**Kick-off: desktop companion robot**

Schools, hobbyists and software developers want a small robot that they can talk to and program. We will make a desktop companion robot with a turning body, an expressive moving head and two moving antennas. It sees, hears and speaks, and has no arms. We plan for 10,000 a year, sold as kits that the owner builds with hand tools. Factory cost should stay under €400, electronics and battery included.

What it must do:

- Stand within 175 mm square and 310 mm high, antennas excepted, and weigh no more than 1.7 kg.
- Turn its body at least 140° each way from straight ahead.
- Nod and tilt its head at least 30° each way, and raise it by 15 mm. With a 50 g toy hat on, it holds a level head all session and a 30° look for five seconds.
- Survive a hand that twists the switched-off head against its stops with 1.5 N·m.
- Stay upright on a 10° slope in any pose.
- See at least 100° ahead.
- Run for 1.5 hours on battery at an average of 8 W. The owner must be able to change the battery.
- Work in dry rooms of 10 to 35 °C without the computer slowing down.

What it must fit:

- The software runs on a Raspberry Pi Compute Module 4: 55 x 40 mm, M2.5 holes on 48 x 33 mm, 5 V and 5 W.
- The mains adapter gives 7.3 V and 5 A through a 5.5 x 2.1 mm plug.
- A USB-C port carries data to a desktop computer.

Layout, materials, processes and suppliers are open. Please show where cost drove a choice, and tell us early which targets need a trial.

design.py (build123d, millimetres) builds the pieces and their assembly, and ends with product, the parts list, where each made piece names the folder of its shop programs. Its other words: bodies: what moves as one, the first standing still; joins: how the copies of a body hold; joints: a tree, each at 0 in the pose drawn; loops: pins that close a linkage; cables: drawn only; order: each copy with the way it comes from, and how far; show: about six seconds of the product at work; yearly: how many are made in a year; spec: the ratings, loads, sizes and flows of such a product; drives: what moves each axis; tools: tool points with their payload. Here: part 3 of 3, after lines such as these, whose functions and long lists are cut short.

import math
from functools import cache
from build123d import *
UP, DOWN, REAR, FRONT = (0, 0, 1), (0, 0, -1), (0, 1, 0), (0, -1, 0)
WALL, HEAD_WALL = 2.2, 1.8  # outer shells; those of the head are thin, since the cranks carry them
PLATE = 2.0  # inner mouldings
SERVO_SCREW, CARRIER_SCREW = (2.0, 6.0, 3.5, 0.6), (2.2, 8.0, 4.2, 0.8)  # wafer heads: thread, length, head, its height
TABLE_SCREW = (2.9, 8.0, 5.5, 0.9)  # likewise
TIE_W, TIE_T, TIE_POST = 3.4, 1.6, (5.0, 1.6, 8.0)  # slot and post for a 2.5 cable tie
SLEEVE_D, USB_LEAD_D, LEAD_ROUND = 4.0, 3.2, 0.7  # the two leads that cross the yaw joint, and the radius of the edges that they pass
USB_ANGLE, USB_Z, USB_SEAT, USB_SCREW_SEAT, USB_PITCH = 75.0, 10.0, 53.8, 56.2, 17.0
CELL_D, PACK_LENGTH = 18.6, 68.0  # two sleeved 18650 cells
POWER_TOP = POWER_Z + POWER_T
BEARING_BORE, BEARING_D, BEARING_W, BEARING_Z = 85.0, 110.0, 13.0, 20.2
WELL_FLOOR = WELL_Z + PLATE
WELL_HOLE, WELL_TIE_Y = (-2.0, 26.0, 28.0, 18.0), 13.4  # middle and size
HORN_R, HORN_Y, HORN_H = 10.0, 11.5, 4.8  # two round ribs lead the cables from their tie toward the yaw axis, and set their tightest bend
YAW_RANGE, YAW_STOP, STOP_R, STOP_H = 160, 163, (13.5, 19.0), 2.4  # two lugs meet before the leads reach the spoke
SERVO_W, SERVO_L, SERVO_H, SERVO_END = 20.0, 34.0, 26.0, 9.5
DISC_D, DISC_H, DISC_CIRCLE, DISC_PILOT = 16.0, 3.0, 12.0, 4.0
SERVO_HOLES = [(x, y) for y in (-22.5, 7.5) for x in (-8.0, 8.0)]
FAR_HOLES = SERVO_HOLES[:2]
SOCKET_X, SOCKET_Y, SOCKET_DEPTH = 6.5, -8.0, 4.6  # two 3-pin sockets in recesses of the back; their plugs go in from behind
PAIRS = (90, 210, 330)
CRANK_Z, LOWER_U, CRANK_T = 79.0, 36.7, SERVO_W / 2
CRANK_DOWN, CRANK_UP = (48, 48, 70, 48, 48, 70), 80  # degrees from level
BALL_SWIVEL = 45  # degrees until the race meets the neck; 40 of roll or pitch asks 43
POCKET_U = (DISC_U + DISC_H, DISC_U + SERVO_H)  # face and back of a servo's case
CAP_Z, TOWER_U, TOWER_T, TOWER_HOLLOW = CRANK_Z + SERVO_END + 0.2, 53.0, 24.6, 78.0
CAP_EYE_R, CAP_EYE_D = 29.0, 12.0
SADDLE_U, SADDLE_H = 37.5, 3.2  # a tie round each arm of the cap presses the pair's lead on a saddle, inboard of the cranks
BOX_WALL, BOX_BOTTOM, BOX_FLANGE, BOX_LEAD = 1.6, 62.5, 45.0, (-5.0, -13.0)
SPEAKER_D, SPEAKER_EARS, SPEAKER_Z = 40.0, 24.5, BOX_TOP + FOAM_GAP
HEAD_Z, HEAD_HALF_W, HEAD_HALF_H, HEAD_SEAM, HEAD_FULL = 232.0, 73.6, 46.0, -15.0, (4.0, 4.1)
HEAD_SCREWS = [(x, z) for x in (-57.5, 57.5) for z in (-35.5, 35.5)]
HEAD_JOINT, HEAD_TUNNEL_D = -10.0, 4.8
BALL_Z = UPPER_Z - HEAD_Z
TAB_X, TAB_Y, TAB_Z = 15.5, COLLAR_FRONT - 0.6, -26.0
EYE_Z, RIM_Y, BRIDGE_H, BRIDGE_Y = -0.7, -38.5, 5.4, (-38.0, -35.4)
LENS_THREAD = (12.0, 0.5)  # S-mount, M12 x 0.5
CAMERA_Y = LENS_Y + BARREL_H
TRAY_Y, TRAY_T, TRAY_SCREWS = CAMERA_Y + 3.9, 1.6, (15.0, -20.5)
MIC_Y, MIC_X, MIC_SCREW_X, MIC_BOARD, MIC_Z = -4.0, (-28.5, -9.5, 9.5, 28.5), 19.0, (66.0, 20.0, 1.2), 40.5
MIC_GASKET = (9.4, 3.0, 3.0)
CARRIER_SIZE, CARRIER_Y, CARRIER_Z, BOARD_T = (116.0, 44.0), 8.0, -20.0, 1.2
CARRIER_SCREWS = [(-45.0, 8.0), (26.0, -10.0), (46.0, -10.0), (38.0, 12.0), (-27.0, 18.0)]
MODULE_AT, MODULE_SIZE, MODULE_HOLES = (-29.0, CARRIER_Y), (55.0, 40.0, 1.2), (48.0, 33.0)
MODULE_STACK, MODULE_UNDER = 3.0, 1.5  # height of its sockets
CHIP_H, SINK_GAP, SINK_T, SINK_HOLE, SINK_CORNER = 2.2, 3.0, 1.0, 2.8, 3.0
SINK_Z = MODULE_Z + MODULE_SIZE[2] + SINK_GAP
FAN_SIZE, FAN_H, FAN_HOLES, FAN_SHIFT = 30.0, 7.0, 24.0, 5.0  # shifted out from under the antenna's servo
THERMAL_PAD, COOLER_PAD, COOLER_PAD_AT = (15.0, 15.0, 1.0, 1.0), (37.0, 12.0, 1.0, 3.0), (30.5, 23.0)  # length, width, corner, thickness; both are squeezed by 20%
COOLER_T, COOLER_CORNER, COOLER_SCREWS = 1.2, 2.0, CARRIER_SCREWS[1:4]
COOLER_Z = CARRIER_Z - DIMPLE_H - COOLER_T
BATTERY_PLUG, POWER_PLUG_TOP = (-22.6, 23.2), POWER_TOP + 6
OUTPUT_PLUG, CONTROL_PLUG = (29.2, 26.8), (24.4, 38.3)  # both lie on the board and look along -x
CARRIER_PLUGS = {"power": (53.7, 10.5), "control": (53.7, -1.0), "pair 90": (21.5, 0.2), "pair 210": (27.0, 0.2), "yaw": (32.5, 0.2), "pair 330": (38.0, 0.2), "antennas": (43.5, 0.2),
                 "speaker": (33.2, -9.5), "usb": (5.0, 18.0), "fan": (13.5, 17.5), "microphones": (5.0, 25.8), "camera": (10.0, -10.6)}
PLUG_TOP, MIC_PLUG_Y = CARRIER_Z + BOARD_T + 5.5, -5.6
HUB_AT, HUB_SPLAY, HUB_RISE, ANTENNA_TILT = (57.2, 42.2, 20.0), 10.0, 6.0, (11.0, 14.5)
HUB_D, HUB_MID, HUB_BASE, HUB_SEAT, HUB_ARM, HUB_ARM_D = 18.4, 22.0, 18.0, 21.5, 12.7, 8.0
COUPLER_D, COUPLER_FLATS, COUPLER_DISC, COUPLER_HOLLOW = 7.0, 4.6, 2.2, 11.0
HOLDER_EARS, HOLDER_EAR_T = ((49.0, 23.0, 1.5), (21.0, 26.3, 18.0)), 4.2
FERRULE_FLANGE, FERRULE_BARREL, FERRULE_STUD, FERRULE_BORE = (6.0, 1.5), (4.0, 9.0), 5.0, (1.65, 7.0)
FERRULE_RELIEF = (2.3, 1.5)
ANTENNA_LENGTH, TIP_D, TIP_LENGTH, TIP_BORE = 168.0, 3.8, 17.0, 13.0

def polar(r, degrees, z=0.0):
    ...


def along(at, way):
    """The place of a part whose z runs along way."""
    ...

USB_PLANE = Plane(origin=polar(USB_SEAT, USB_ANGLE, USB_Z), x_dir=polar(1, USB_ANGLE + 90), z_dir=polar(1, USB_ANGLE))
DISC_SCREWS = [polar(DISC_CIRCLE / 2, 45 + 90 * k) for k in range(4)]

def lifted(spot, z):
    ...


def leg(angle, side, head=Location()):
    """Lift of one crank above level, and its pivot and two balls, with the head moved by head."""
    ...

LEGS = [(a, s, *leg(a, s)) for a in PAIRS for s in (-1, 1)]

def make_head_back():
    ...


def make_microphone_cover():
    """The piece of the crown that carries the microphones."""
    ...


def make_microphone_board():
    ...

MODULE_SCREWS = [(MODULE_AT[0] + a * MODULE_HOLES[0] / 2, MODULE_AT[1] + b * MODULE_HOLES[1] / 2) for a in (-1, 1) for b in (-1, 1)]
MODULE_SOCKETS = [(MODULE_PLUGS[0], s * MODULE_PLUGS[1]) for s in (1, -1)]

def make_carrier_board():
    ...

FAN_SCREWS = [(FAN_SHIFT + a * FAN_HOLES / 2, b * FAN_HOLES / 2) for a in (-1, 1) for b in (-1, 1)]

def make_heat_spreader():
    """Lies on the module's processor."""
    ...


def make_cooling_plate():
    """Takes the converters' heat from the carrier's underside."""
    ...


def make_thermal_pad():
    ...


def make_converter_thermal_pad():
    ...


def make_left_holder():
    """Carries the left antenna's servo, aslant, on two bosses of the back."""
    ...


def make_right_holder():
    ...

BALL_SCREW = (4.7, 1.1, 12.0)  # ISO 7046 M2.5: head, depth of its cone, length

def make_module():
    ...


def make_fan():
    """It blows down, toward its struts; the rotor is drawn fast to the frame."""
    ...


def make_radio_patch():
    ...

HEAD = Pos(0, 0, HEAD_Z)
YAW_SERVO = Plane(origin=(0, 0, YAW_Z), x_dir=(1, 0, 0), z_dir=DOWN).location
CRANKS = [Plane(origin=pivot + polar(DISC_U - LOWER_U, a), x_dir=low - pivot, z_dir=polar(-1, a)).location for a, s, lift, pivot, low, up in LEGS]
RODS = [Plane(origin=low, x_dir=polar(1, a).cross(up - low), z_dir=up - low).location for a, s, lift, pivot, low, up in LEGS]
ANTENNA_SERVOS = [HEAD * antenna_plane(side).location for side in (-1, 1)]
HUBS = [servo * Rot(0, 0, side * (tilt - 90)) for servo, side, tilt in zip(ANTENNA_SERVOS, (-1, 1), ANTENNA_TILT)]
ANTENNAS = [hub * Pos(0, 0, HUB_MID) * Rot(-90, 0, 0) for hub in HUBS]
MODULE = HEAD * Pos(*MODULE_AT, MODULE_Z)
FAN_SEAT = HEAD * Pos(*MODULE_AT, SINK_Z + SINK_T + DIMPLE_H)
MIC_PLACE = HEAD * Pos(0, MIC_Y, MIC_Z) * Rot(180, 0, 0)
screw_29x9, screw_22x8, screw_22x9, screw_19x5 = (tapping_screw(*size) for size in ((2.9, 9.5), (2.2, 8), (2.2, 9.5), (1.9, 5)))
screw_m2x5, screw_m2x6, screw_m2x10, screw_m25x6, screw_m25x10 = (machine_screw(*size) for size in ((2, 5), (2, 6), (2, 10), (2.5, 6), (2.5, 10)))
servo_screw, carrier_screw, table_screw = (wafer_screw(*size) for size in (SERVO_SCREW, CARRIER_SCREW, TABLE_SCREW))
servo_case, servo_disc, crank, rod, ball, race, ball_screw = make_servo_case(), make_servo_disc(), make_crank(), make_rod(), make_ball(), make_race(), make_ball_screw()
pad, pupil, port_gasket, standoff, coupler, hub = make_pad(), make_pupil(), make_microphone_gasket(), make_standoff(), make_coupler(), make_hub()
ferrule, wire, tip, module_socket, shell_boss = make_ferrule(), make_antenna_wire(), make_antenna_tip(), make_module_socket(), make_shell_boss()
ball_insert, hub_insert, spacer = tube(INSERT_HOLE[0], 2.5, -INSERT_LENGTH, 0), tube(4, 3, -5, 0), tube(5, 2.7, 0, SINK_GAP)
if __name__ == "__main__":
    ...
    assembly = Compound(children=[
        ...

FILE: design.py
        HEAD * Pos(0, TRAY_Y + TRAY_T, EYE_Z - 5) * make_radio_patch(),  # Radio patch-1
        *[HEAD * along((x, TAB_Y + WALL, TAB_Z), REAR) * screw_29x9 for x in (-TAB_X, TAB_X)],  # Face screw
        HEAD * Pos(0, 0, COOLER_Z) * make_cooling_plate(),  # Cooling plate-1
        HEAD * Pos(*COOLER_PAD_AT, COOLER_Z + COOLER_T) * make_converter_thermal_pad(),  # Converter thermal pad-1
        HEAD * Pos(0, 0, CARRIER_Z) * make_carrier_board(),  # Carrier board-1
        *[HEAD * Pos(*p, CARRIER_Z + BOARD_T) * standoff for p in MODULE_SCREWS],  # Standoff
        *[MODULE * Pos(*p, -MODULE_STACK) * module_socket for p in MODULE_SOCKETS],  # Module socket
        *[HEAD * Pos(*p, CARRIER_Z + BOARD_T) * carrier_screw for p in CARRIER_SCREWS],  # Carrier screw
        MODULE * make_module(),  # Computer module-1
        MODULE * Pos(0, 0, MODULE_SIZE[2] + CHIP_H) * make_thermal_pad(),  # Thermal pad-1
        *[HEAD * Pos(*p, SINK_Z - SINK_GAP) * spacer for p in MODULE_SCREWS],  # Spacer
        HEAD * Pos(*MODULE_AT, SINK_Z) * make_heat_spreader(),  # Heat spreader-1
        *[HEAD * Pos(*p, SINK_Z + SINK_T) * screw_m25x10 for p in MODULE_SCREWS],  # Module screw
        FAN_SEAT * Pos(FAN_SHIFT, 0, 0) * make_fan(),  # Fan-1
        *[FAN_SEAT * Pos(*p, FAN_H) * screw_m2x10 for p in FAN_SCREWS],  # Fan screw
        HEAD * make_head_back(),  # Head back-1
        HEAD * make_microphone_cover(),  # Microphone cover-1
        *[MIC_PLACE * Pos(x, 0, -MIC_GASKET[2]) * port_gasket for x in MIC_X],  # Microphone gasket
        MIC_PLACE * make_microphone_board(),  # Microphone board-1
        *[MIC_PLACE * Pos(s * MIC_SCREW_X, 0, MIC_BOARD[2]) * screw_19x5 for s in (-1, 1)],  # Microphone screw
        HEAD * make_right_holder(),  # Right holder-1
        HEAD * make_left_holder(),  # Left holder-1
        *[place * servo_case for place in ANTENNA_SERVOS],  # Antenna servo
        *[place * Pos(*p, PLATE - DISC_H) * screw_m2x6 for place in ANTENNA_SERVOS for p in FAR_HOLES],  # Antenna servo screw
        *[HEAD * along((s * x, y - HOLDER_EAR_T, z), FRONT) * screw_22x9 for s in (-1, 1) for x, y, z in HOLDER_EARS],  # Holder screw
        *[place * servo_disc for place in HUBS],  # Antenna disc
        *[place * coupler for place in HUBS],  # Coupler
        *[place * Pos(lifted(p, COUPLER_DISC)) * screw_m2x5 for place in HUBS for p in DISC_SCREWS],  # Coupler screw
        *[HEAD * along((x, HEAD_JOINT + PLATE, z), REAR) * screw_22x9 for x, z in HEAD_SCREWS],  # Head screw
        *[place * hub for place in HUBS],  # Hub
        *[place * Pos(0, 0, HUB_ARM) * hub_insert for place in ANTENNAS],  # Hub insert
        *[place * Pos(0, 0, HUB_SEAT + PLATE) * screw_22x8 for place in HUBS],  # Hub screw
        *[place * Pos(0, 0, HUB_ARM) * ferrule for place in ANTENNAS],  # Ferrule
        *[place * wire for place in ANTENNAS],  # Antenna wire
        *[place * Pos(0, 0, ANTENNA_LENGTH - TIP_LENGTH) * tip for place in ANTENNAS],  # Antenna tip
    ])


# ---------------------------------------------------------------- the product

def copies(name, first, last=None):
    return [f"{name}-{k}" for k in range(first, (last or first) + 1)]


def xyz(point):
    return [round(v, 4) for v in point]


def spot(place, *local):
    return (place * Pos(*local)).position


def heading(place, *local):
    return spot(place, *local) - place.position


def put(names, way=UP, travel=30):
    return {"put": [names] if isinstance(names, str) else names, "from": xyz(way), "travel": travel}


def led(names, *moves):
    return {"put": [names], "path": [xyz(m) for m in moves]}


def group(name, first, *steps):
    return {"group": name, "steps": [{"put": [first] if isinstance(first, str) else first}, *steps]}


def made(name, material, finish, *threads):
    return {name: {"folder": name.lower().replace(" ", "_"), "material": material, "finish": finish, **({"threads": list(threads)} if threads else {})}}


def bought(name, finish, material, grams, *threads):
    return {"bought": name, "finish": finish, "material": material, "grams": grams, **({"threads": list(threads)} if threads else {})}


def thread(d, pitch, start, end, male=False):
    return {"male": male, "d": d, "pitch": pitch, "from": xyz(start), "to": xyz(end)}


def servo(name, model, grams):
    case = [thread(2, 0.4, (x, y, -DISC_H), (x, y, -DISC_H - 5)) for x, y in SERVO_HOLES]
    disc = [thread(2, 0.4, p, lifted(p, 0.05 - DISC_H)) for p in DISC_SCREWS]
    return {f"{name} servo": bought(model, "dark grey plastic", "PA6-GF30", grams - 1, *case), f"{name} disc": bought(model, "black plastic", "acetal (POM)", 1, *disc)}


def cable(d, finish, *legs):
    """legs: (body, points); it leaves each point toward the next as a smooth curve does."""
    points = [(body, Vector(p)) for body, run in legs for p in run]
    chords = [(b[1] - a[1]) for a, b in zip(points, points[1:])]
    ways = [chords[0], *[a.normalized() * b.length + b.normalized() * a.length for a, b in zip(chords, chords[1:])], chords[-1]]
    return {"d": d, "finish": finish, "through": [[body, xyz(p), xyz(way.normalized())] for (body, p), way in zip(points, ways)]}


def beside(middle, r, angle):
    """A cable's points, moved aside by r, so many degrees round it."""
    run, side = [], Vector(1, 0.3, 0.2)
    for body, at, way in middle:
        side = (side - Vector(way) * side.dot(Vector(way))).normalized()
        run.append([body, xyz(Vector(at) + side.rotate(Axis((0, 0, 0), way), angle) * r), way])
    return run


def wires(d, colours, *legs):
    """A lead of loose wires, laid side by side round one path; of more than six, the first lies on it."""
    middle, ring = cable(d, None, *legs)["through"], len(colours) - (len(colours) > 6)
    runs = [middle] * (len(colours) - ring) + [beside(middle, 0.51 * d / math.sin(math.pi / ring), 360 * k / ring) for k in range(ring)]
    return [{"d": d, "finish": f"{colour} rubber", "through": run} for colour, run in zip(colours, runs)]


def bus_lead(*legs):
    """Ground, 5 V and data."""
    return wires(1.1, ("black",) * 3, *legs)


def in_head(*points):
    return [spot(HEAD, *p) for p in points]


def in_pair(angle, *points):
    return [Vector(p).rotate(Axis.Z, angle) for p in points]


def from_socket(servo, side, *run):
    """Out of a servo's socket; run: (aside, along the case, back) from the plug's top."""
    return [spot(servo, side * (SOCKET_X + x), SOCKET_Y + y, SOCKET_DEPTH - SERVO_H - z) for x, y, z in ((0, 0, 0), *run)]


def up_the_neck(plug, neck, window, rise):
    """From the collar's bore through the carrier's window, and over into a plug."""
    (x, y), (a, b) = CARRIER_PLUGS[plug], window
    arch = [(a + (x - a) * (1 - math.cos(t)) / 2, b + (y - b) * (1 - math.cos(t)) / 2, PLUG_TOP + 1 + rise * math.sin(t)) for t in (math.pi * k / 4 for k in range(5))]
    return "head", in_head((*neck, BALL_Z - 4), (*neck, BALL_Z + 3), (a, b, CARRIER_Z - 2), *arch, (x, y, PLUG_TOP))


def slack_turn(angle, out=0.0, up=0.0):
    """A loose turn over the speaker, from angle on; it leaves 35 to spare for the head's lift, shift and twist."""
    return [polar(r + out, angle + 60 * k, z + up) for k, (r, z) in enumerate(((22, 110), (18, 118), (15, 127), (9, 141)), 1)]


def through_the_cap(x, y, out, up):
    """Up through the cap's eye and its tie, and into the slack turn."""
    return [(x, y - CAP_EYE_R, CAP_Z), (x, y - CAP_EYE_R, CAP_Z + 9), *slack_turn(270, out, up)]


def service_loop(centre, r, start, heights):
    """A clockwise turn under the well's hole, in steps of 60 degrees; it lets the foot down by 55 for a change of battery."""
    return [lifted(centre, z) + polar(r, start - 60 * k) for k, z in enumerate(heights)]

def across_the_well(lane):
    """The power lead (-1) or the USB lead (1), with 113 +-2 free from the deck's tie to the cap's. It rises through the turntable's slot and the frame's eye, and stands
    in a bow between the two front cranks; the body's yaw draws this bow down, and at either end lays it half round that side's horn."""
    x, low = lane * (SLEEVE_D if lane > 0 else USB_LEAD_D) / 2, WELL_FLOOR + SLEEVE_D / 2 + 0.2
    bow = [(2 * lane, y, z) for y, z in ((-20, 28.5), (-30, 34.5), (-39.5, 43), (-43.5, 54.5), (-41, 66), (-33, 79))]
    return [("foot", [(x, y, low) for y in (WELL_TIE_Y + TIE_W / 2, HORN_Y, 0, -10)]), ("body", [*bow, *through_the_cap(2.2 * lane, 0.4 + 0.8 * lane, -2 - 5 * lane, 2 - 3 * lane)])]


def power_lead():
    """Two wires of 18 AWG and two for the signals. A braided sleeve holds them together from the deck's hole to the carrier's window."""
    (x, y), (a, b), (u, v), (p, q) = OUTPUT_PLUG, CONTROL_PLUG, CARRIER_PLUGS["power"], CARRIER_PLUGS["control"]
    loop = [(9.6, 22.2, 16), (5.5, 20, 20), *service_loop((-8.3, 28), 6.7, 270, (20.6, 20.7, 21, 21.6, 22.6))]
    neck = in_head((2.8, 2.2, BALL_Z - 4), (2.8, 2.2, BALL_Z + 3), (12.5, 6.3, CARRIER_Z - 2), (13.2, 6.4, CARRIER_Z + 5))
    middle = cable(SLEEVE_D, None, ("foot", [*loop, (-1.7, 24, 24.9)]), *across_the_well(-1), ("head", [*neck, *in_head((21, 6.6, -2.5), (33, 7.5, 1.8))]))["through"]
    low, top = POWER_TOP + 2.6, CARRIER_Z + BOARD_T
    heavy = lambda s: ([(x - 8, y + 2.5 * s, low), (x - 13, y + 2.5 * s, low), (x - 17.5, y + 1.7 * s - 1.2, low + 1.4)], [(u - 6.5, v + 2 * s, top + 21.5), (u, v + 2.5 * s, top + 15), (u, v + 2.5 * s, top + 10)])
    light = lambda s: ([(a - 2.5, b + 1.25 * s, low - 0.5), (a - 6.5, b + 0.6 * s - 1.2, low), (14 - 0.5 * s, 31, low + 3.3)], [(p - 7, q + 1.2 * s + 2.5, top + 17), (p, q + 1.25 * s, top + 10), (p, q + 1.25 * s, top + 4)])
    strands = [(1.7, "red", 0.87, 0, heavy(1)), (1.7, "black", 0.87, 180, heavy(-1)), (0.7, "white", 1.1, 90, light(1)), (0.7, "white", 1.1, 270, light(-1))]
    inside = [cable(d, f"{colour} rubber", ("foot", start), *[(body, [at]) for body, at, _ in beside(middle, r, angle)], ("head", in_head(*end))) for d, colour, r, angle, (start, end) in strands]
    return [*inside, {"d": SLEEVE_D, "finish": "black fabric", "through": middle[len(loop):-2]}]


def pair_lead(angle, neck, window, rise):
    u, z, top = POCKET_U[1] - SOCKET_DEPTH, CRANK_Z + SOCKET_Y, CAP_Z + PLATE
    t = CRANK_T + SOCKET_X
    run = in_pair(angle, (u, t, z), (u + 2.4, t + 0.8, z), (u + 4.2, t + 4.2, z + 0.8), (u + 3, 25, z + 4.5), (u + 0.5, 26.5, z + 10), (u - 0.8, 26.5, top - 2), (u - 1.3, 19, top + 5.5), (u - 2, 9, top + 7.5), (u - 11, 0, top + 7.5))
    tied = in_pair(angle, *[(SADDLE_U + s * TIE_W / 2, 0, top + SADDLE_H + 1.3) for s in (1, -1)], (28, 4, top + 10))
    return bus_lead(("body", [*run, *tied, *slack_turn(angle)]), up_the_neck(f"pair {angle}", neck, window, rise))


def pair_link(angle):
    """Three wires, 2.5 apart as in their plugs, that arch from one servo to its twin in the recesses of both."""
    r = CRANK_T - SOCKET_X
    arch = [polar(r, a) + Vector(POCKET_U[1] - SOCKET_DEPTH, 0, CRANK_Z + SOCKET_Y) for a in range(-90, 91, 30)]
    return [cable(1.1, "black rubber", ("body", in_pair(angle, *[p + Vector(0, 0, z) for p in arch]))) for z in (-2.5, 0, 2.5)]


def neck_pose(roll=0, pitch=0, yaw=0, lift=0):
    head = Pos(0, 0, lift) * Rot(0, 0, yaw) * Rot(pitch, roll, 0)
    return {f"crank {k}": round(leg(a, s, head)[0] - rest, 1) for k, (a, s, rest, *_) in enumerate(LEGS, 1)}


WHITE, BLACK, GREY = "#f1eff2 plastic", "#0c0c0d plastic", "#d9d9db plastic"
SIDES = ((1, "right", "Right"), (2, "left", "Left"))
NUMBERED_LEGS = list(enumerate(LEGS, 1))
SWIVEL = [-BALL_SWIVEL, BALL_SWIVEL]
SCREWS = {
    "TAPPING 2.9x9.5": ("Foot screw", "Frame screw", "Cap screw", "Shell screw", "Face screw"),
    "TAPPING 2.2x9.5": ("Holder screw", "Head screw", "Speaker screw"),
    "TAPPING 2.2x8": ("Eye screw", "Hub screw", "Camera cover screw"),
    "TAPPING 1.9x5": ("Power board screw", "Camera screw", "Microphone screw"),
    "ISO7045 M2x5": ("Yaw disc screw", "Crank screw", "Coupler screw"),
    "ISO7045 M2x6": ("Yaw servo screw", "Antenna servo screw"),
    "ISO7045 M2x10": ("Fan screw",),
    "ISO7045 M2.5x6": ("USB screw",),
    "ISO7045 M2.5x10": ("Module screw",),
}
BALL_JOINT = "spherical plain bearing 2.5 x 10 x 2.8, necked ball"  # a model maker's ball link, ordered to these sizes and not from a catalogue
BEARING = "thin-section ball bearing 6817-ZZ, 85 x 110 x 13"

product = {
    "name": "Reachy Mini, wireless version",
    "yearly": 10000,
    "pieces": {
        **made("Foot", "ABS", BLACK), **made("Pad", "rubber", "black rubber"), **made("Deck", "PC-ABS", BLACK), **made("Turntable", "PC-ABS", GREY),
        **made("Body bowl", "ABS", WHITE), **made("Body shell", "ABS", WHITE), **made("Shell boss", "ABS", WHITE),
        **made("Servo frame", "PC-ABS", GREY), **made("Servo cap", "PC-ABS", GREY), **made("Speaker box", "ABS", BLACK),
        **made("Crank", "aluminium A380", "aluminium"), **made("Rod", "aluminium 7075-T6", "chrome"), **made("Neck collar", "PC-ABS", WHITE),
        **made("Head front", "ABS", WHITE), **made("Head back", "ABS", WHITE), **made("Microphone cover", "ABS", WHITE),
        **made("Spectacles", "ABS", BLACK), **made("Large dome", "acrylic", "black clear"), **made("Small dome", "acrylic", "black clear"),
        **made("Large cup", "ABS", BLACK), **made("Small cup", "ABS", BLACK), **made("Camera cover", "ABS", BLACK),
        **made("Right holder", "ABS", GREY), **made("Left holder", "ABS", GREY), **made("Coupler", "ABS", WHITE), **made("Hub", "ABS", WHITE),
        # The antenna's wire is hard-drawn to spring temper and stress-relieved after coiling
        **made("Ferrule", "brass C260", "black paint", thread(3, 0.5, (0, 0, -FERRULE_RELIEF[1]), (0, 0, -FERRULE_STUD), True)), **made("Antenna wire", "stainless steel 304", "black paint"), **made("Antenna tip", "PVC", BLACK),
        **made("Power board", "FR4", "green"), **made("Carrier board", "FR4", "green"), **made("Microphone board", "FR4", "green"),
        **made("Heat spreader", "aluminium 5052-H32", "aluminium"), **made("Thermal pad", "silicone", "grey rubber"),
        **made("Cooling plate", "aluminium 5052-H32", "aluminium"), **made("Converter thermal pad", "silicone", "grey rubber"),
        **made("Foam pad", "foam", "black foam"), **made("Speaker gasket", "foam", "black foam"), **made("Microphone gasket", "foam", "black foam"),
        **servo("Yaw", "bus servo XC330-M288, 5 V 1.8 A, 288:1, 12-bit encoder", 23),
        **servo("Neck", "bus servo XL330-M288, 5 V 1.5 A, 288:1, 12-bit encoder", 18),
        **servo("Antenna", "bus servo XL330-M077, 5 V 1.5 A, 77:1, 12-bit encoder", 18),
        "Bearing inner ring": bought(BEARING, "steel", "bearing steel 100Cr6", 105),
        "Bearing outer ring": bought(BEARING, "steel", "bearing steel 100Cr6", 165),
        "Ball": bought(BALL_JOINT, "blackened steel", "bearing steel 100Cr6", 2.1),
        "Race": bought(BALL_JOINT, "brass", "brass C360", 0.6),
        "Ball screw": bought("countersunk cross-recess screw ISO 7046 M2.5 x 12, with locking patch", "blackened steel", "bolt steel 23MnB4", 0.5, thread(2.5, 0.45, (0, 0, -BALL_SCREW[1]), (0, 0, -BALL_SCREW[2]), True)),
        "Neck servo screw": bought("wafer-head cross-recess screw M2 x 6, head 3.5 x 0.6", "blackened steel", "bolt steel 23MnB4", 0.15, thread(2, 0.4, (0, 0, 0), (0, 0, -SERVO_SCREW[1]), True)),
        "Carrier screw": bought("wafer-head thread-forming screw 2.2 x 8, head 4.2 x 0.8", "zinc steel", "bolt steel 23MnB4", 0.25, thread(2.2, -0.8, (0, 0, 0), (0, 0, -CARRIER_SCREW[1]), True)),
        "Turntable screw": bought("wafer-head thread-forming screw 2.9 x 8, head 5.5 x 0.9", "zinc steel", "bolt steel 23MnB4", 0.4, thread(2.9, -1.1, (0, 0, 0), (0, 0, -TABLE_SCREW[1]), True)),
        "Collar insert": {"bought": "INSERT M2.5x8"},
        "Hub insert": {"bought": "INSERT M3x5"},
        "Battery": bought("LiFePO4 battery pack 2 x 18650, 6.4 V 2 Ah, 10 A peak, with protection circuit, balancing and 10k thermistor", "#2d5fb0 plastic", "PVC", 95),
        "USB socket": bought("USB-C panel socket with lead and 5k1 resistors on CC", BLACK, "PVC", 6, *[thread(2.5, 0.45, (s * USB_PITCH / 2, 0, 0), (s * USB_PITCH / 2, 0, -4.5)) for s in (-1, 1)]),
        "Power socket": bought("DC socket 5.5 x 2.1 for boards, 5 A", "nickel", "brass C360", 3),
        "Output socket": bought("two-pole socket XT30PW-F for boards, angled, 15 A", "#f0c419 plastic", "PA6", 1.5),
        "Power button": bought("latching push switch for boards, angled, travel 1.5, 30 V 0.1 A", BLACK, "PA6", 1),
        "Lamp": bought("two-colour LED 3 mm, green and red, in an angled holder, 2 V 5 mA", "#35d060 plastic", "PC", 0.3),
        "Speaker": bought("loudspeaker 40 mm, 4 ohm 5 W", "#1c1c1e plastic", "steel DC01", 42),
        "Pupil": bought("fisheye lens M12 x 0.5, 1.8 mm", "#1a1a1c plastic", "glass", 4, thread(*LENS_THREAD, (0, 0, 0), (0, 0, -9), True)),
        "Camera": bought("camera module 12 MP, 120 degrees, autofocus, 3.3 V 1 W", "#101418 plastic", "FR4", 4),
        "Computer module": bought("Raspberry Pi Compute Module 4, 4 GB, 16 GB, wireless, 5 V 5 W", "#1f6b3a plastic", "FR4", 12),
        "Standoff": bought("solder standoff M2.5 x 3", "tin", "brass C360", 0.4, thread(2.5, 0.45, (0, 0, MODULE_STACK), (0, 0, -1.4))),
        "Module socket": bought("board-to-board socket Hirose DF40HC(3.0)-100DS-0.4V", BLACK, "PPS-GF40", 0.2),
        "Fan": bought("fan 30 x 30 x 7, 5 V 0.5 W, 1.7 litres a second", BLACK, "PBT-GF30", 5),
        "Spacer": bought("aluminium spacer 2.7 x 5 x 3", "aluminium", "aluminium 6061-T6", 0.11),
        "Radio patch": bought("dual-band flexible patch aerial with coaxial lead", "#202020 plastic", "PET", 1),
        **{name: {"bought": size} for size, names in SCREWS.items() for name in names},
    },
    "bodies": {
        "foot": ["Foot-1"],
        "body": ["Body bowl-1", "Body shell-1", "Bearing outer ring-1", "Servo frame-1", "Servo cap-1", "Yaw servo-1", "Speaker-1", "Speaker box-1", "Speaker gasket-1", *copies("Yaw servo screw", 1, 2), *copies("Frame screw", 1, 6),
                 *copies("Neck servo", 1, 6), *copies("Neck servo screw", 1, 18), *copies("Cap screw", 1, 6), *copies("Speaker screw", 1, 2), *copies("Shell boss", 1, 4), *copies("Shell screw", 1, 4)],
        **{f"crank {k}": [f"Crank-{k}", f"Neck disc-{k}", f"Ball-{k}", f"Ball screw-{k}", *copies("Crank screw", 4 * k - 3, 4 * k)] for k in range(1, 7)},
        **{f"rod {k}": [f"Rod-{k}", f"Race-{k}", f"Race-{k + 6}"] for k in range(1, 7)},
        "head": ["Neck collar-1", "Head front-1", "Head back-1", "Spectacles-1", "Large dome-1", "Small dome-1", "Large cup-1", "Small cup-1", "Camera cover-1", "Camera-1", "Radio patch-1", "Carrier board-1",
                 "Computer module-1", "Thermal pad-1", "Heat spreader-1", "Fan-1", "Cooling plate-1", "Converter thermal pad-1", "Microphone cover-1", "Microphone board-1", "Right holder-1", "Left holder-1", *copies("Ball", 7, 12), *copies("Ball screw", 7, 12),
                 *copies("Collar insert", 1, 6), *copies("Carrier screw", 1, 5),
                 *[c for name in ("Pupil", "Camera screw", "Camera cover screw", "Face screw", "Microphone screw", "Antenna servo", "Module socket") for c in copies(name, 1, 2)],
                 *[c for name in ("Eye screw", "Standoff", "Spacer", "Module screw", "Fan screw", "Microphone gasket", "Antenna servo screw", "Holder screw", "Head screw") for c in copies(name, 1, 4)]],
        **{f"{side} antenna": [*[f"{name}-{k}" for name in ("Hub", "Antenna disc", "Coupler", "Hub insert", "Hub screw", "Ferrule", "Antenna wire", "Antenna tip")], *copies("Coupler screw", 4 * k - 3, 4 * k)] for k, side, _ in SIDES},
    },
    "joins": [
        *[[c, "Foot-1", "glue"] for c in copies("Pad", 1, 4)],
        *[[c, "Power board-1", "solder"] for c in ("Power socket-1", "Output socket-1", "Power button-1", "Lamp-1")],
        *[[c, "Carrier board-1", "solder"] for c in copies("Standoff", 1, 4) + copies("Module socket", 1, 2)],
        # Each ring of the bearing is pushed over twelve moulded ribs, which it flattens by 0.15 at the shoulder
        ["Bearing inner ring-1", "Deck-1", "press"], ["Bearing outer ring-1", "Body bowl-1", "press"],
        # Solvent cement, in shear on 96 mm2 a boss; the shell stands on the flanges, so the laps carry weight only while the robot is lifted by it
        *[[c, "Body shell-1", "glue"] for c in copies("Shell boss", 1, 4)],
        *[[c, "Microphone board-1", "glue"] for c in copies("Microphone gasket", 1, 4)],
        # The inserts are melted in with a hot punch and hold by their knurls, which are not drawn; nor are the dents of the ferrules' crimps
        *[[c, "Neck collar-1", "press"] for c in copies("Collar insert", 1, 6)],
        *[[f"Race-{k + end}", f"Rod-{k}", "press"] for k in range(1, 7) for end in (0, 6)],
        *[[f"{a}-{k}", f"{b}-{k}", how] for k in (1, 2) for a, b, how in (("Hub insert", "Hub", "press"), ("Antenna wire", "Ferrule", "crimp"), ("Antenna tip", "Antenna wire", "glue"))],
        # Foam and the radio patch are self-adhesive; the thermal pads only cling by their own tack
        ["Foam pad-1", "Battery-1", "glue"], ["Thermal pad-1", "Computer module-1", "glue"], ["Converter thermal pad-1", "Cooling plate-1", "glue"],
        ["Speaker gasket-1", "Speaker box-1", "glue"], ["Radio patch-1", "Camera cover-1", "glue"],
    ],
    "joints": [
        {"name": "body yaw", "type": "hinge", "on": "foot", "moves": "body", "at": [0, 0, BEARING_Z + BEARING_W / 2], "axis": UP, "range": [-YAW_RANGE, YAW_RANGE]},
        # A crank's range is the limit stored in its servo. It is reached only together with the others: the controller keeps each ball within its swivel, and the head off the shell
        *[{"name": f"crank {k}", "type": "hinge", "on": "body", "moves": f"crank {k}", "at": xyz(CRANKS[k - 1].position), "axis": xyz(polar(s, a)), "range": [round(-CRANK_DOWN[k - 1] - lift, 1), round(CRANK_UP - lift, 1)]}
          for k, (a, s, lift, pivot, low, up) in NUMBERED_LEGS],
        *[{"name": f"lower ball {k}", "type": "ball", "on": f"crank {k}", "moves": f"rod {k}", "at": xyz(low), "axis": xyz(polar(1, a)), "range": SWIVEL} for k, (a, s, lift, pivot, low, up) in NUMBERED_LEGS],
        {"name": "upper ball 1", "type": "ball", "on": "rod 1", "moves": "head", "at": xyz(LEGS[0][5]), "axis": xyz(polar(1, LEGS[0][0])), "range": SWIVEL},
        # With the head upright, a wire that hangs straight down brushes the shell, and its coil gives; it is drawn rigid
        *[{"name": f"{side} antenna", "type": "hinge", "on": "head", "moves": f"{side} antenna", "at": xyz(HUBS[k - 1].position), "axis": xyz(heading(HUBS[k - 1], 0, 0, 2 * k - 3)),
           "range": [-180 - ANTENNA_TILT[k - 1], 180 - ANTENNA_TILT[k - 1]]} for k, side, _ in SIDES],
    ],
    # The other five upper balls, which swivel as far as the first
    "loops": [{"between": [f"rod {k}", "head"], "type": "ball", "at": xyz(up), "axis": xyz(polar(1, a))} for k, (a, s, lift, pivot, low, up) in NUMBERED_LEGS[1:]],
    # Rated torque is a fifth of stall, as the servos' maker gives it; peak is stall at 5 V
    # With the hat on, a crank holds 0.03 N m under the level head, 0.15 at 40 degrees of roll or pitch, and 0.25 at most within the balls' swivel
    # A look of over 30 degrees is so above the rated torque, and is held for seconds only: the controller reads each servo's current and heat, and eases the head back
    "drives": [
        {"joint": "body yaw", "by": ["Yaw servo-1", "Yaw disc-1"], "rated": 0.18, "peak": 0.9, "speed": 480, "brake": False},
        *[{"joint": f"crank {k}", "by": [f"Neck servo-{k}", f"Neck disc-{k}"], "rated": 0.1, "peak": 0.52, "speed": 618, "brake": False} for k in range(1, 7)],
        *[{"joint": f"{side} antenna", "by": [f"Antenna servo-{k}", f"Antenna disc-{k}"], "rated": 0.04, "peak": 0.21, "speed": 2280, "brake": False} for k, side, _ in SIDES],
    ],
    "tools": [{"on": "Microphone cover-1", "at": [0, MIC_Y, HEAD_Z + HEAD_HALF_H], "payload_kg": 0.05}],  # it has no tool and no rated payload; this is a toy hat on its crown
    # Rails and leads
    #   VIN      7.3 V 5 A from the power socket, through a 7 A fuse; it also feeds the 7.0 V 0.5 A LiFePO4 charger on the power board
    #   VBAT     6.4 V, 10 A at peak, from the battery (its own protection), by the battery lead (four 3 A pins to a pole, and the thermistor) and a 10 A fuse
    #   VSYS     the higher of the two, through an ideal diode each, the main switch and a 12 A fuse; the battery helps out when the adapter sags. The power lead takes it to the carrier
    #            Its XT30 plugs and 18 AWG wires bear 15 A, which is all that adapter and battery give together. Six stalled neck servos and the computer draw 9.7 A, all nine 13 A
    #            On the battery alone, all nine stalled at once trip its protection
    #   +5V      2 A, booster and step-down on the carrier, good down to 3.5 V of VSYS: computer module, fan (transistor, fan lead), microphone board
    #   +3V3     0.6 A, step-down on the carrier: camera (ribbon), inertial sensor, bus buffer
    #   VSERVO_A 5 V 8 A, step-down on the carrier: two pairs of neck servos and the yaw servo, 7.8 A at stall
    #   VSERVO_B 5 V 8 A, likewise: the third pair, both antennas' servos and the amplifier, 6.7 A at stall
    #            Both converters and the booster give their heat through the board and a pad to the cooling plate
    #            Each servo has its own driver and encoder and stalls at 1.5 A (yaw 1.8 A). One 3 A plug and lead go to each pair of neck servos, with a link within the pair; one to the yaw servo; one to the left antenna's servo, with a link to the right
    #            Each of these five plugs stands behind a resettable fuse, which holds 2 A and trips from 3.5 A
    #   The power button's line, RUN, and the computer's answer run in the power lead's sleeve, on plugs of their own. Only the button raises RUN; the computer reads it through a transistor
    #   It falls when the button comes out, the lead is off, or the supervisor finds the battery flat. That tells the computer to lower the head and halt, and cuts both servo rails within 3 s, whatever the software does;
    #   the power board's supervisor opens the main switch when the computer answers, and shows the battery's state on the lamp. There is no other stop button, and no brake
    #   The speaker's lead comes from the amplifier, the microphone board's carries 5 V and I2S, and the USB socket's sheathed lead takes only data to the computer
    #   The leads of antennas and microphones are over 100 long, so that they are plugged in while the back of the head stands 70 off
    #   Six cable ties take the pull off the plugs, at the slots in the well, the posts of cap and collar, and the saddles on the cap's arms; ties and the plugs on the leads' ends are not drawn
    "cables": [
        *wires(1.3, ("white", *["red", "black"] * 4), ("foot", [(-33, CELL_D - 0.2, 15.5), (-31.8, CELL_D + 1.9, 18.5), (-27.5, 21.5, 20.3), (-23.3, 22.9, 17.8), (*BATTERY_PLUG, POWER_PLUG_TOP)])),
        *power_lead(),
        cable(USB_LEAD_D, "black rubber", ("foot", [spot(USB_PLANE.location, 0, 0, -13), spot(USB_PLANE.location, 0, 0, -15), *service_loop((-0.5, 31.7), 9.6, -20, (11.8, 13.2, 14.2, 14.9, 15.6, 16.9)), (8, 29, 20.4), (4.6, 22.6, 25.2)]),
              *across_the_well(1), up_the_neck("usb", (-3.8, -4.5), (6, -1.5), 9.8)),
        *pair_lead(90, (5.5, -2.5), (13.3, 1), 4.2), *pair_lead(210, (1.5, -2.5), (10.8, 1), 7.7), *pair_lead(330, (0.5, -6), (11, -2.4), 14),
        *[wire for a in PAIRS for wire in pair_link(a)],
        *bus_lead(("body", [*from_socket(YAW_SERVO, 1, (1.4, 0, 2.6), (5.5, 0.5, 4.4)), (18, 1, 60), (19.5, -11, 61), (14, -20, 66), (3, -23.5, 78), *through_the_cap(-0.6, 4.4, 3, 12)]), up_the_neck("yaw", (-2, -0.8), (8.3, 1), 11)),
        *wires(1, ("red", "black"), ("body", [(-11.4, -5, SPEAKER_Z - 11), (-12, -8, SPEAKER_Z - 14), (-7, -12.5, BOX_BOTTOM + 9), (*BOX_LEAD, BOX_BOTTOM + 3), (*BOX_LEAD, BOX_BOTTOM - 1), (-6.5, -17, 58), (-7, -22, 61), (-5, -23.5, 72), *through_the_cap(-2.8, 3.8, -4, 4)]),
               up_the_neck("speaker", (4, -5.6), (14, -2.4), 6)),
        *bus_lead(("head", [*in_head((*CARRIER_PLUGS["antennas"], PLUG_TOP), (44, 0, -9), (47, -7, -6), (54, -14, -1), (57, -17, 11), (49, -18, 23), (37, -18.5, 25), (27, -18.5, 16), (27, -18, 6), (34, -15.5, 4)),
                            *from_socket(ANTENNA_SERVOS[1], -1, (0, 0, 3), (0, -0.5, 7))[::-1]])),
        *bus_lead(("head", [*from_socket(ANTENNA_SERVOS[1], 1, (0, 0, 3), (0, -2, 8)), *in_head((30, -12.5, 22), (0, -12.5, 22), (-30, -12.5, 22)), *from_socket(ANTENNA_SERVOS[0], -1, (0, 0, 3), (0, -2, 8))[::-1]])),
        *wires(0.7, ("red", "black", "white", "white", "white", "white"), ("head", in_head(
            (0, MIC_Y - MIC_PLUG_Y, MIC_Z - 5), (0, 2.5, 31), (-4, 12, 27), (-6, 23, 24), (3, 29, 20), (13, 22, 17), (10, 11, 14), (1, 13, 10), (3, 23, 5), (*CARRIER_PLUGS["microphones"], -5), (*CARRIER_PLUGS["microphones"], PLUG_TOP - 1.5)))),
        *wires(0.7, ("red", "black"), ("head", in_head((MODULE_AT[0] + FAN_SHIFT + FAN_SIZE / 2, 16, -3), (-4, 16.2, -1), (3, 16.5, 1), (11, 17.3, -1.5), (*CARRIER_PLUGS["fan"], -9), (*CARRIER_PLUGS["fan"], PLUG_TOP - 1.5)))),
        # The camera's ribbon is 16 wide and 100 long. It rises in a skewed loop, which carries it sideways to its socket without bending it on edge
        cable(0.4, "white plastic", ("head", in_head(
            (0, CAMERA_Y + 3, EYE_Z + 5), (0, TRAY_Y + 4, EYE_Z + 5), (0, -11, 6), (1, -7.5, 12.5), (2, -7, 20), (3.5, -2.5, 26), (6, 4.5, 25), (8, 8, 18.5), (9, 6.5, 11), (9.5, 1, 5.5), (10, -5.5, 1),
            (10, -9.5, -5), (*CARRIER_PLUGS["camera"], -10), (*CARRIER_PLUGS["camera"], PLUG_TOP - 2)))),
        cable(1.1, "grey rubber", ("head", in_head((-9, TRAY_Y + TRAY_T + 0.9, EYE_Z - 7), (-14, TRAY_Y + 4, EYE_Z - 8.5), (-30, -14.5, SINK_Z - 1.5), (-42, -9, SINK_Z - 2), (-43, -6, SINK_Z - 2.4)))),
    ],
    "order": [
        {"put": ["Foot-1"]}, put(copies("Pad", 1, 4), DOWN, 5),
        led("USB socket-1", polar(-7, USB_ANGLE), (0, 0, 25)), put(copies("USB screw", 1, 2), polar(1, USB_ANGLE), 12),
        group("power board", "Power board-1", put(["Power socket-1", "Output socket-1", "Power button-1", "Lamp-1"], UP, 15)),
        led("@power board", (0, -8.5, 0), (0, 0, 25)), put(copies("Power board screw", 1, 3)),
        put("Battery-1"), put("Foam pad-1"), put("Deck-1"), put(copies("Foot screw", 1, 4), DOWN, 15),
        group("bowl", "Body bowl-1", put(["Bearing outer ring-1", "Bearing inner ring-1"], UP, 60)), put("@bowl"),
        # The neck servos are screwed in, and their leads plugged in from behind, while the frame is open on all sides
        group("frame", "Servo frame-1", *[step for k, (a, *_) in NUMBERED_LEGS for step in (put([f"Neck servo-{k}", f"Neck disc-{k}"], polar(1, a)), put(copies("Neck servo screw", 2 * k - 1, 2 * k), polar(-1, a), 10))],
              put(["Yaw servo-1", "Yaw disc-1"], UP, 60), put(copies("Yaw servo screw", 1, 2), DOWN, 10), put("Turntable-1", DOWN, 10), put(copies("Yaw disc screw", 1, 4), DOWN, 10)),
        put("@frame", UP, 70), put(copies("Turntable screw", 1, 3), UP, 60), put(copies("Frame screw", 1, 6), UP, 60),
        *[step for k, (a, *_) in NUMBERED_LEGS for step in (put(f"Crank-{k}", polar(-1, a), 10), put(copies("Crank screw", 4 * k - 3, 4 * k), polar(-1, a), 10))],
        put("Servo cap-1", UP, 40), put(copies("Cap screw", 1, 6)), *[put(copies("Neck servo screw", 2 * k + 13, 2 * k + 14), polar(-1, a), 10) for k, a in enumerate(PAIRS)],
        group("speaker box", "Speaker box-1", put("Speaker gasket-1", UP, 10)), put("@speaker box", UP, 40), put("Speaker-1"), put(copies("Speaker screw", 1, 2), UP, 15),
        *[step for k, (a, *_) in NUMBERED_LEGS for step in (
            group(f"link {k}", f"Rod-{k}", *[put([f"Race-{k + end}", f"Ball-{k + end}"], heading(RODS[k - 1], 0, 1, 0), 12) for end in (0, 6)]),
            led(f"@link {k}", polar(-2, a), (0, 0, 100)), put(f"Ball screw-{k}", polar(-1, a), 14))],
        group("collar", "Neck collar-1", *[put(copies("Collar insert", 2 * k + 1, 2 * k + 2), polar(1, a), 10) for k, a in enumerate(PAIRS)]),
        put("@collar"), *[put(copies("Ball screw", 2 * k + 7, 2 * k + 8), polar(1, a), 15) for k, a in enumerate(PAIRS)],
        group("shell", "Body shell-1", put(copies("Shell boss", 1, 4), DOWN, 50)), put("@shell", UP, 150), put(copies("Shell screw", 1, 4), DOWN, 150),
        group("camera", "Camera cover-1", put("Camera-1", FRONT, 10), put(copies("Camera screw", 1, 2), FRONT, 15), put("Radio patch-1", REAR, 5)),
        *[group(f"{size.lower()} eye", f"{size} cup-1", put(f"Pupil-{k}", FRONT, 15)) for k, size in ((1, "Large"), (2, "Small"))],
        group("face", "Head front-1", put("Spectacles-1", REAR), put(["Large dome-1", "Small dome-1"], REAR, 35), put("@large eye", REAR), put("@small eye", REAR), put(copies("Eye screw", 1, 4), REAR, 25),
              put("@camera", REAR), put(copies("Camera cover screw", 1, 2), REAR, 20)),
        led("@face", (0, -16, 0), (0, 0, 40)), put(copies("Face screw", 1, 2), REAR, 60),
        group("cooler", "Cooling plate-1", put("Converter thermal pad-1", UP, 10)), led("@cooler", (0, 0, 4), (0, 70, 0)),
        group("carrier", "Carrier board-1", put(copies("Standoff", 1, 4) + copies("Module socket", 1, 2), UP, 8)),
        led("@carrier", (0, 0, 4), (0, 70, 0)), put(copies("Carrier screw", 1, 5), UP, 12),
        put("Computer module-1", UP, 10), put("Thermal pad-1", UP, 10), put(copies("Spacer", 1, 4), UP, 10), put("Heat spreader-1", UP, 10), put(copies("Module screw", 1, 4), UP, 15),
        put("Fan-1", UP, 10), put(copies("Fan screw", 1, 4), UP, 15),
        group("microphones", "Microphone board-1", put(copies("Microphone gasket", 1, 4), UP, 6), put("Microphone cover-1", UP, 10), put(copies("Microphone screw", 1, 2), DOWN, 10)),
        *[group(f"{side} drive", [f"Antenna servo-{k}", f"Antenna disc-{k}"], *[put(names, heading(HUBS[k - 1], 0, 0, 1), 25) for names in (
            f"{Side} holder-1", copies("Antenna servo screw", 2 * k - 1, 2 * k), f"Coupler-{k}", copies("Coupler screw", 4 * k - 3, 4 * k))]) for k, side, Side in SIDES],
        group("back", "Head back-1", put("@right drive", FRONT, 60), put("@left drive", FRONT, 60), put(copies("Holder screw", 1, 4), FRONT, 50), put("@microphones", FRONT)),
        put("@back", REAR, 70), put(copies("Head screw", 1, 4), REAR, 60),
        *[step for k, side, _ in SIDES for out, up in [(heading(HUBS[k - 1], 0, 0, 1), heading(HUBS[k - 1], 0, 1, 0))] for step in (
            group(f"{side} hub", f"Hub-{k}", put(f"Hub insert-{k}", up, 10)), put(f"@{side} hub", out, 15), put(f"Hub screw-{k}", out, 20),
            group(f"{side} whip", f"Ferrule-{k}", put(f"Antenna wire-{k}", up, 12), put(f"Antenna tip-{k}", up, 18)), put(f"@{side} whip", up, 10))],
    ],
    "show": [
        {"move": {"body yaw": -85, "right antenna": 50, "left antenna": 50, **neck_pose(pitch=-12, yaw=-15, lift=8)}, "seconds": 1.2},
        {"move": {"right antenna": -15, "left antenna": -15, **neck_pose(pitch=12, lift=6)}, "seconds": 0.7},
        {"move": {"body yaw": 80, "right antenna": 70, "left antenna": -20, **neck_pose(roll=16, yaw=15, lift=8)}, "seconds": 1.6},
        {"move": {"body yaw": 0, "right antenna": -20, "left antenna": 70, **neck_pose(roll=-16, lift=8)}, "seconds": 1.0},
        {"move": {"right antenna": 140, "left antenna": 140, **neck_pose(pitch=8, lift=-12)}, "seconds": 0.8},
        {"move": {"right antenna": 0, "left antenna": 0, **neck_pose()}, "seconds": 0.8},
    ],
    "spec": {"size": [155, 155, None], "grams": 1475, "volts": 7.3, "watts": 8, "run_hours": 1.5},
}
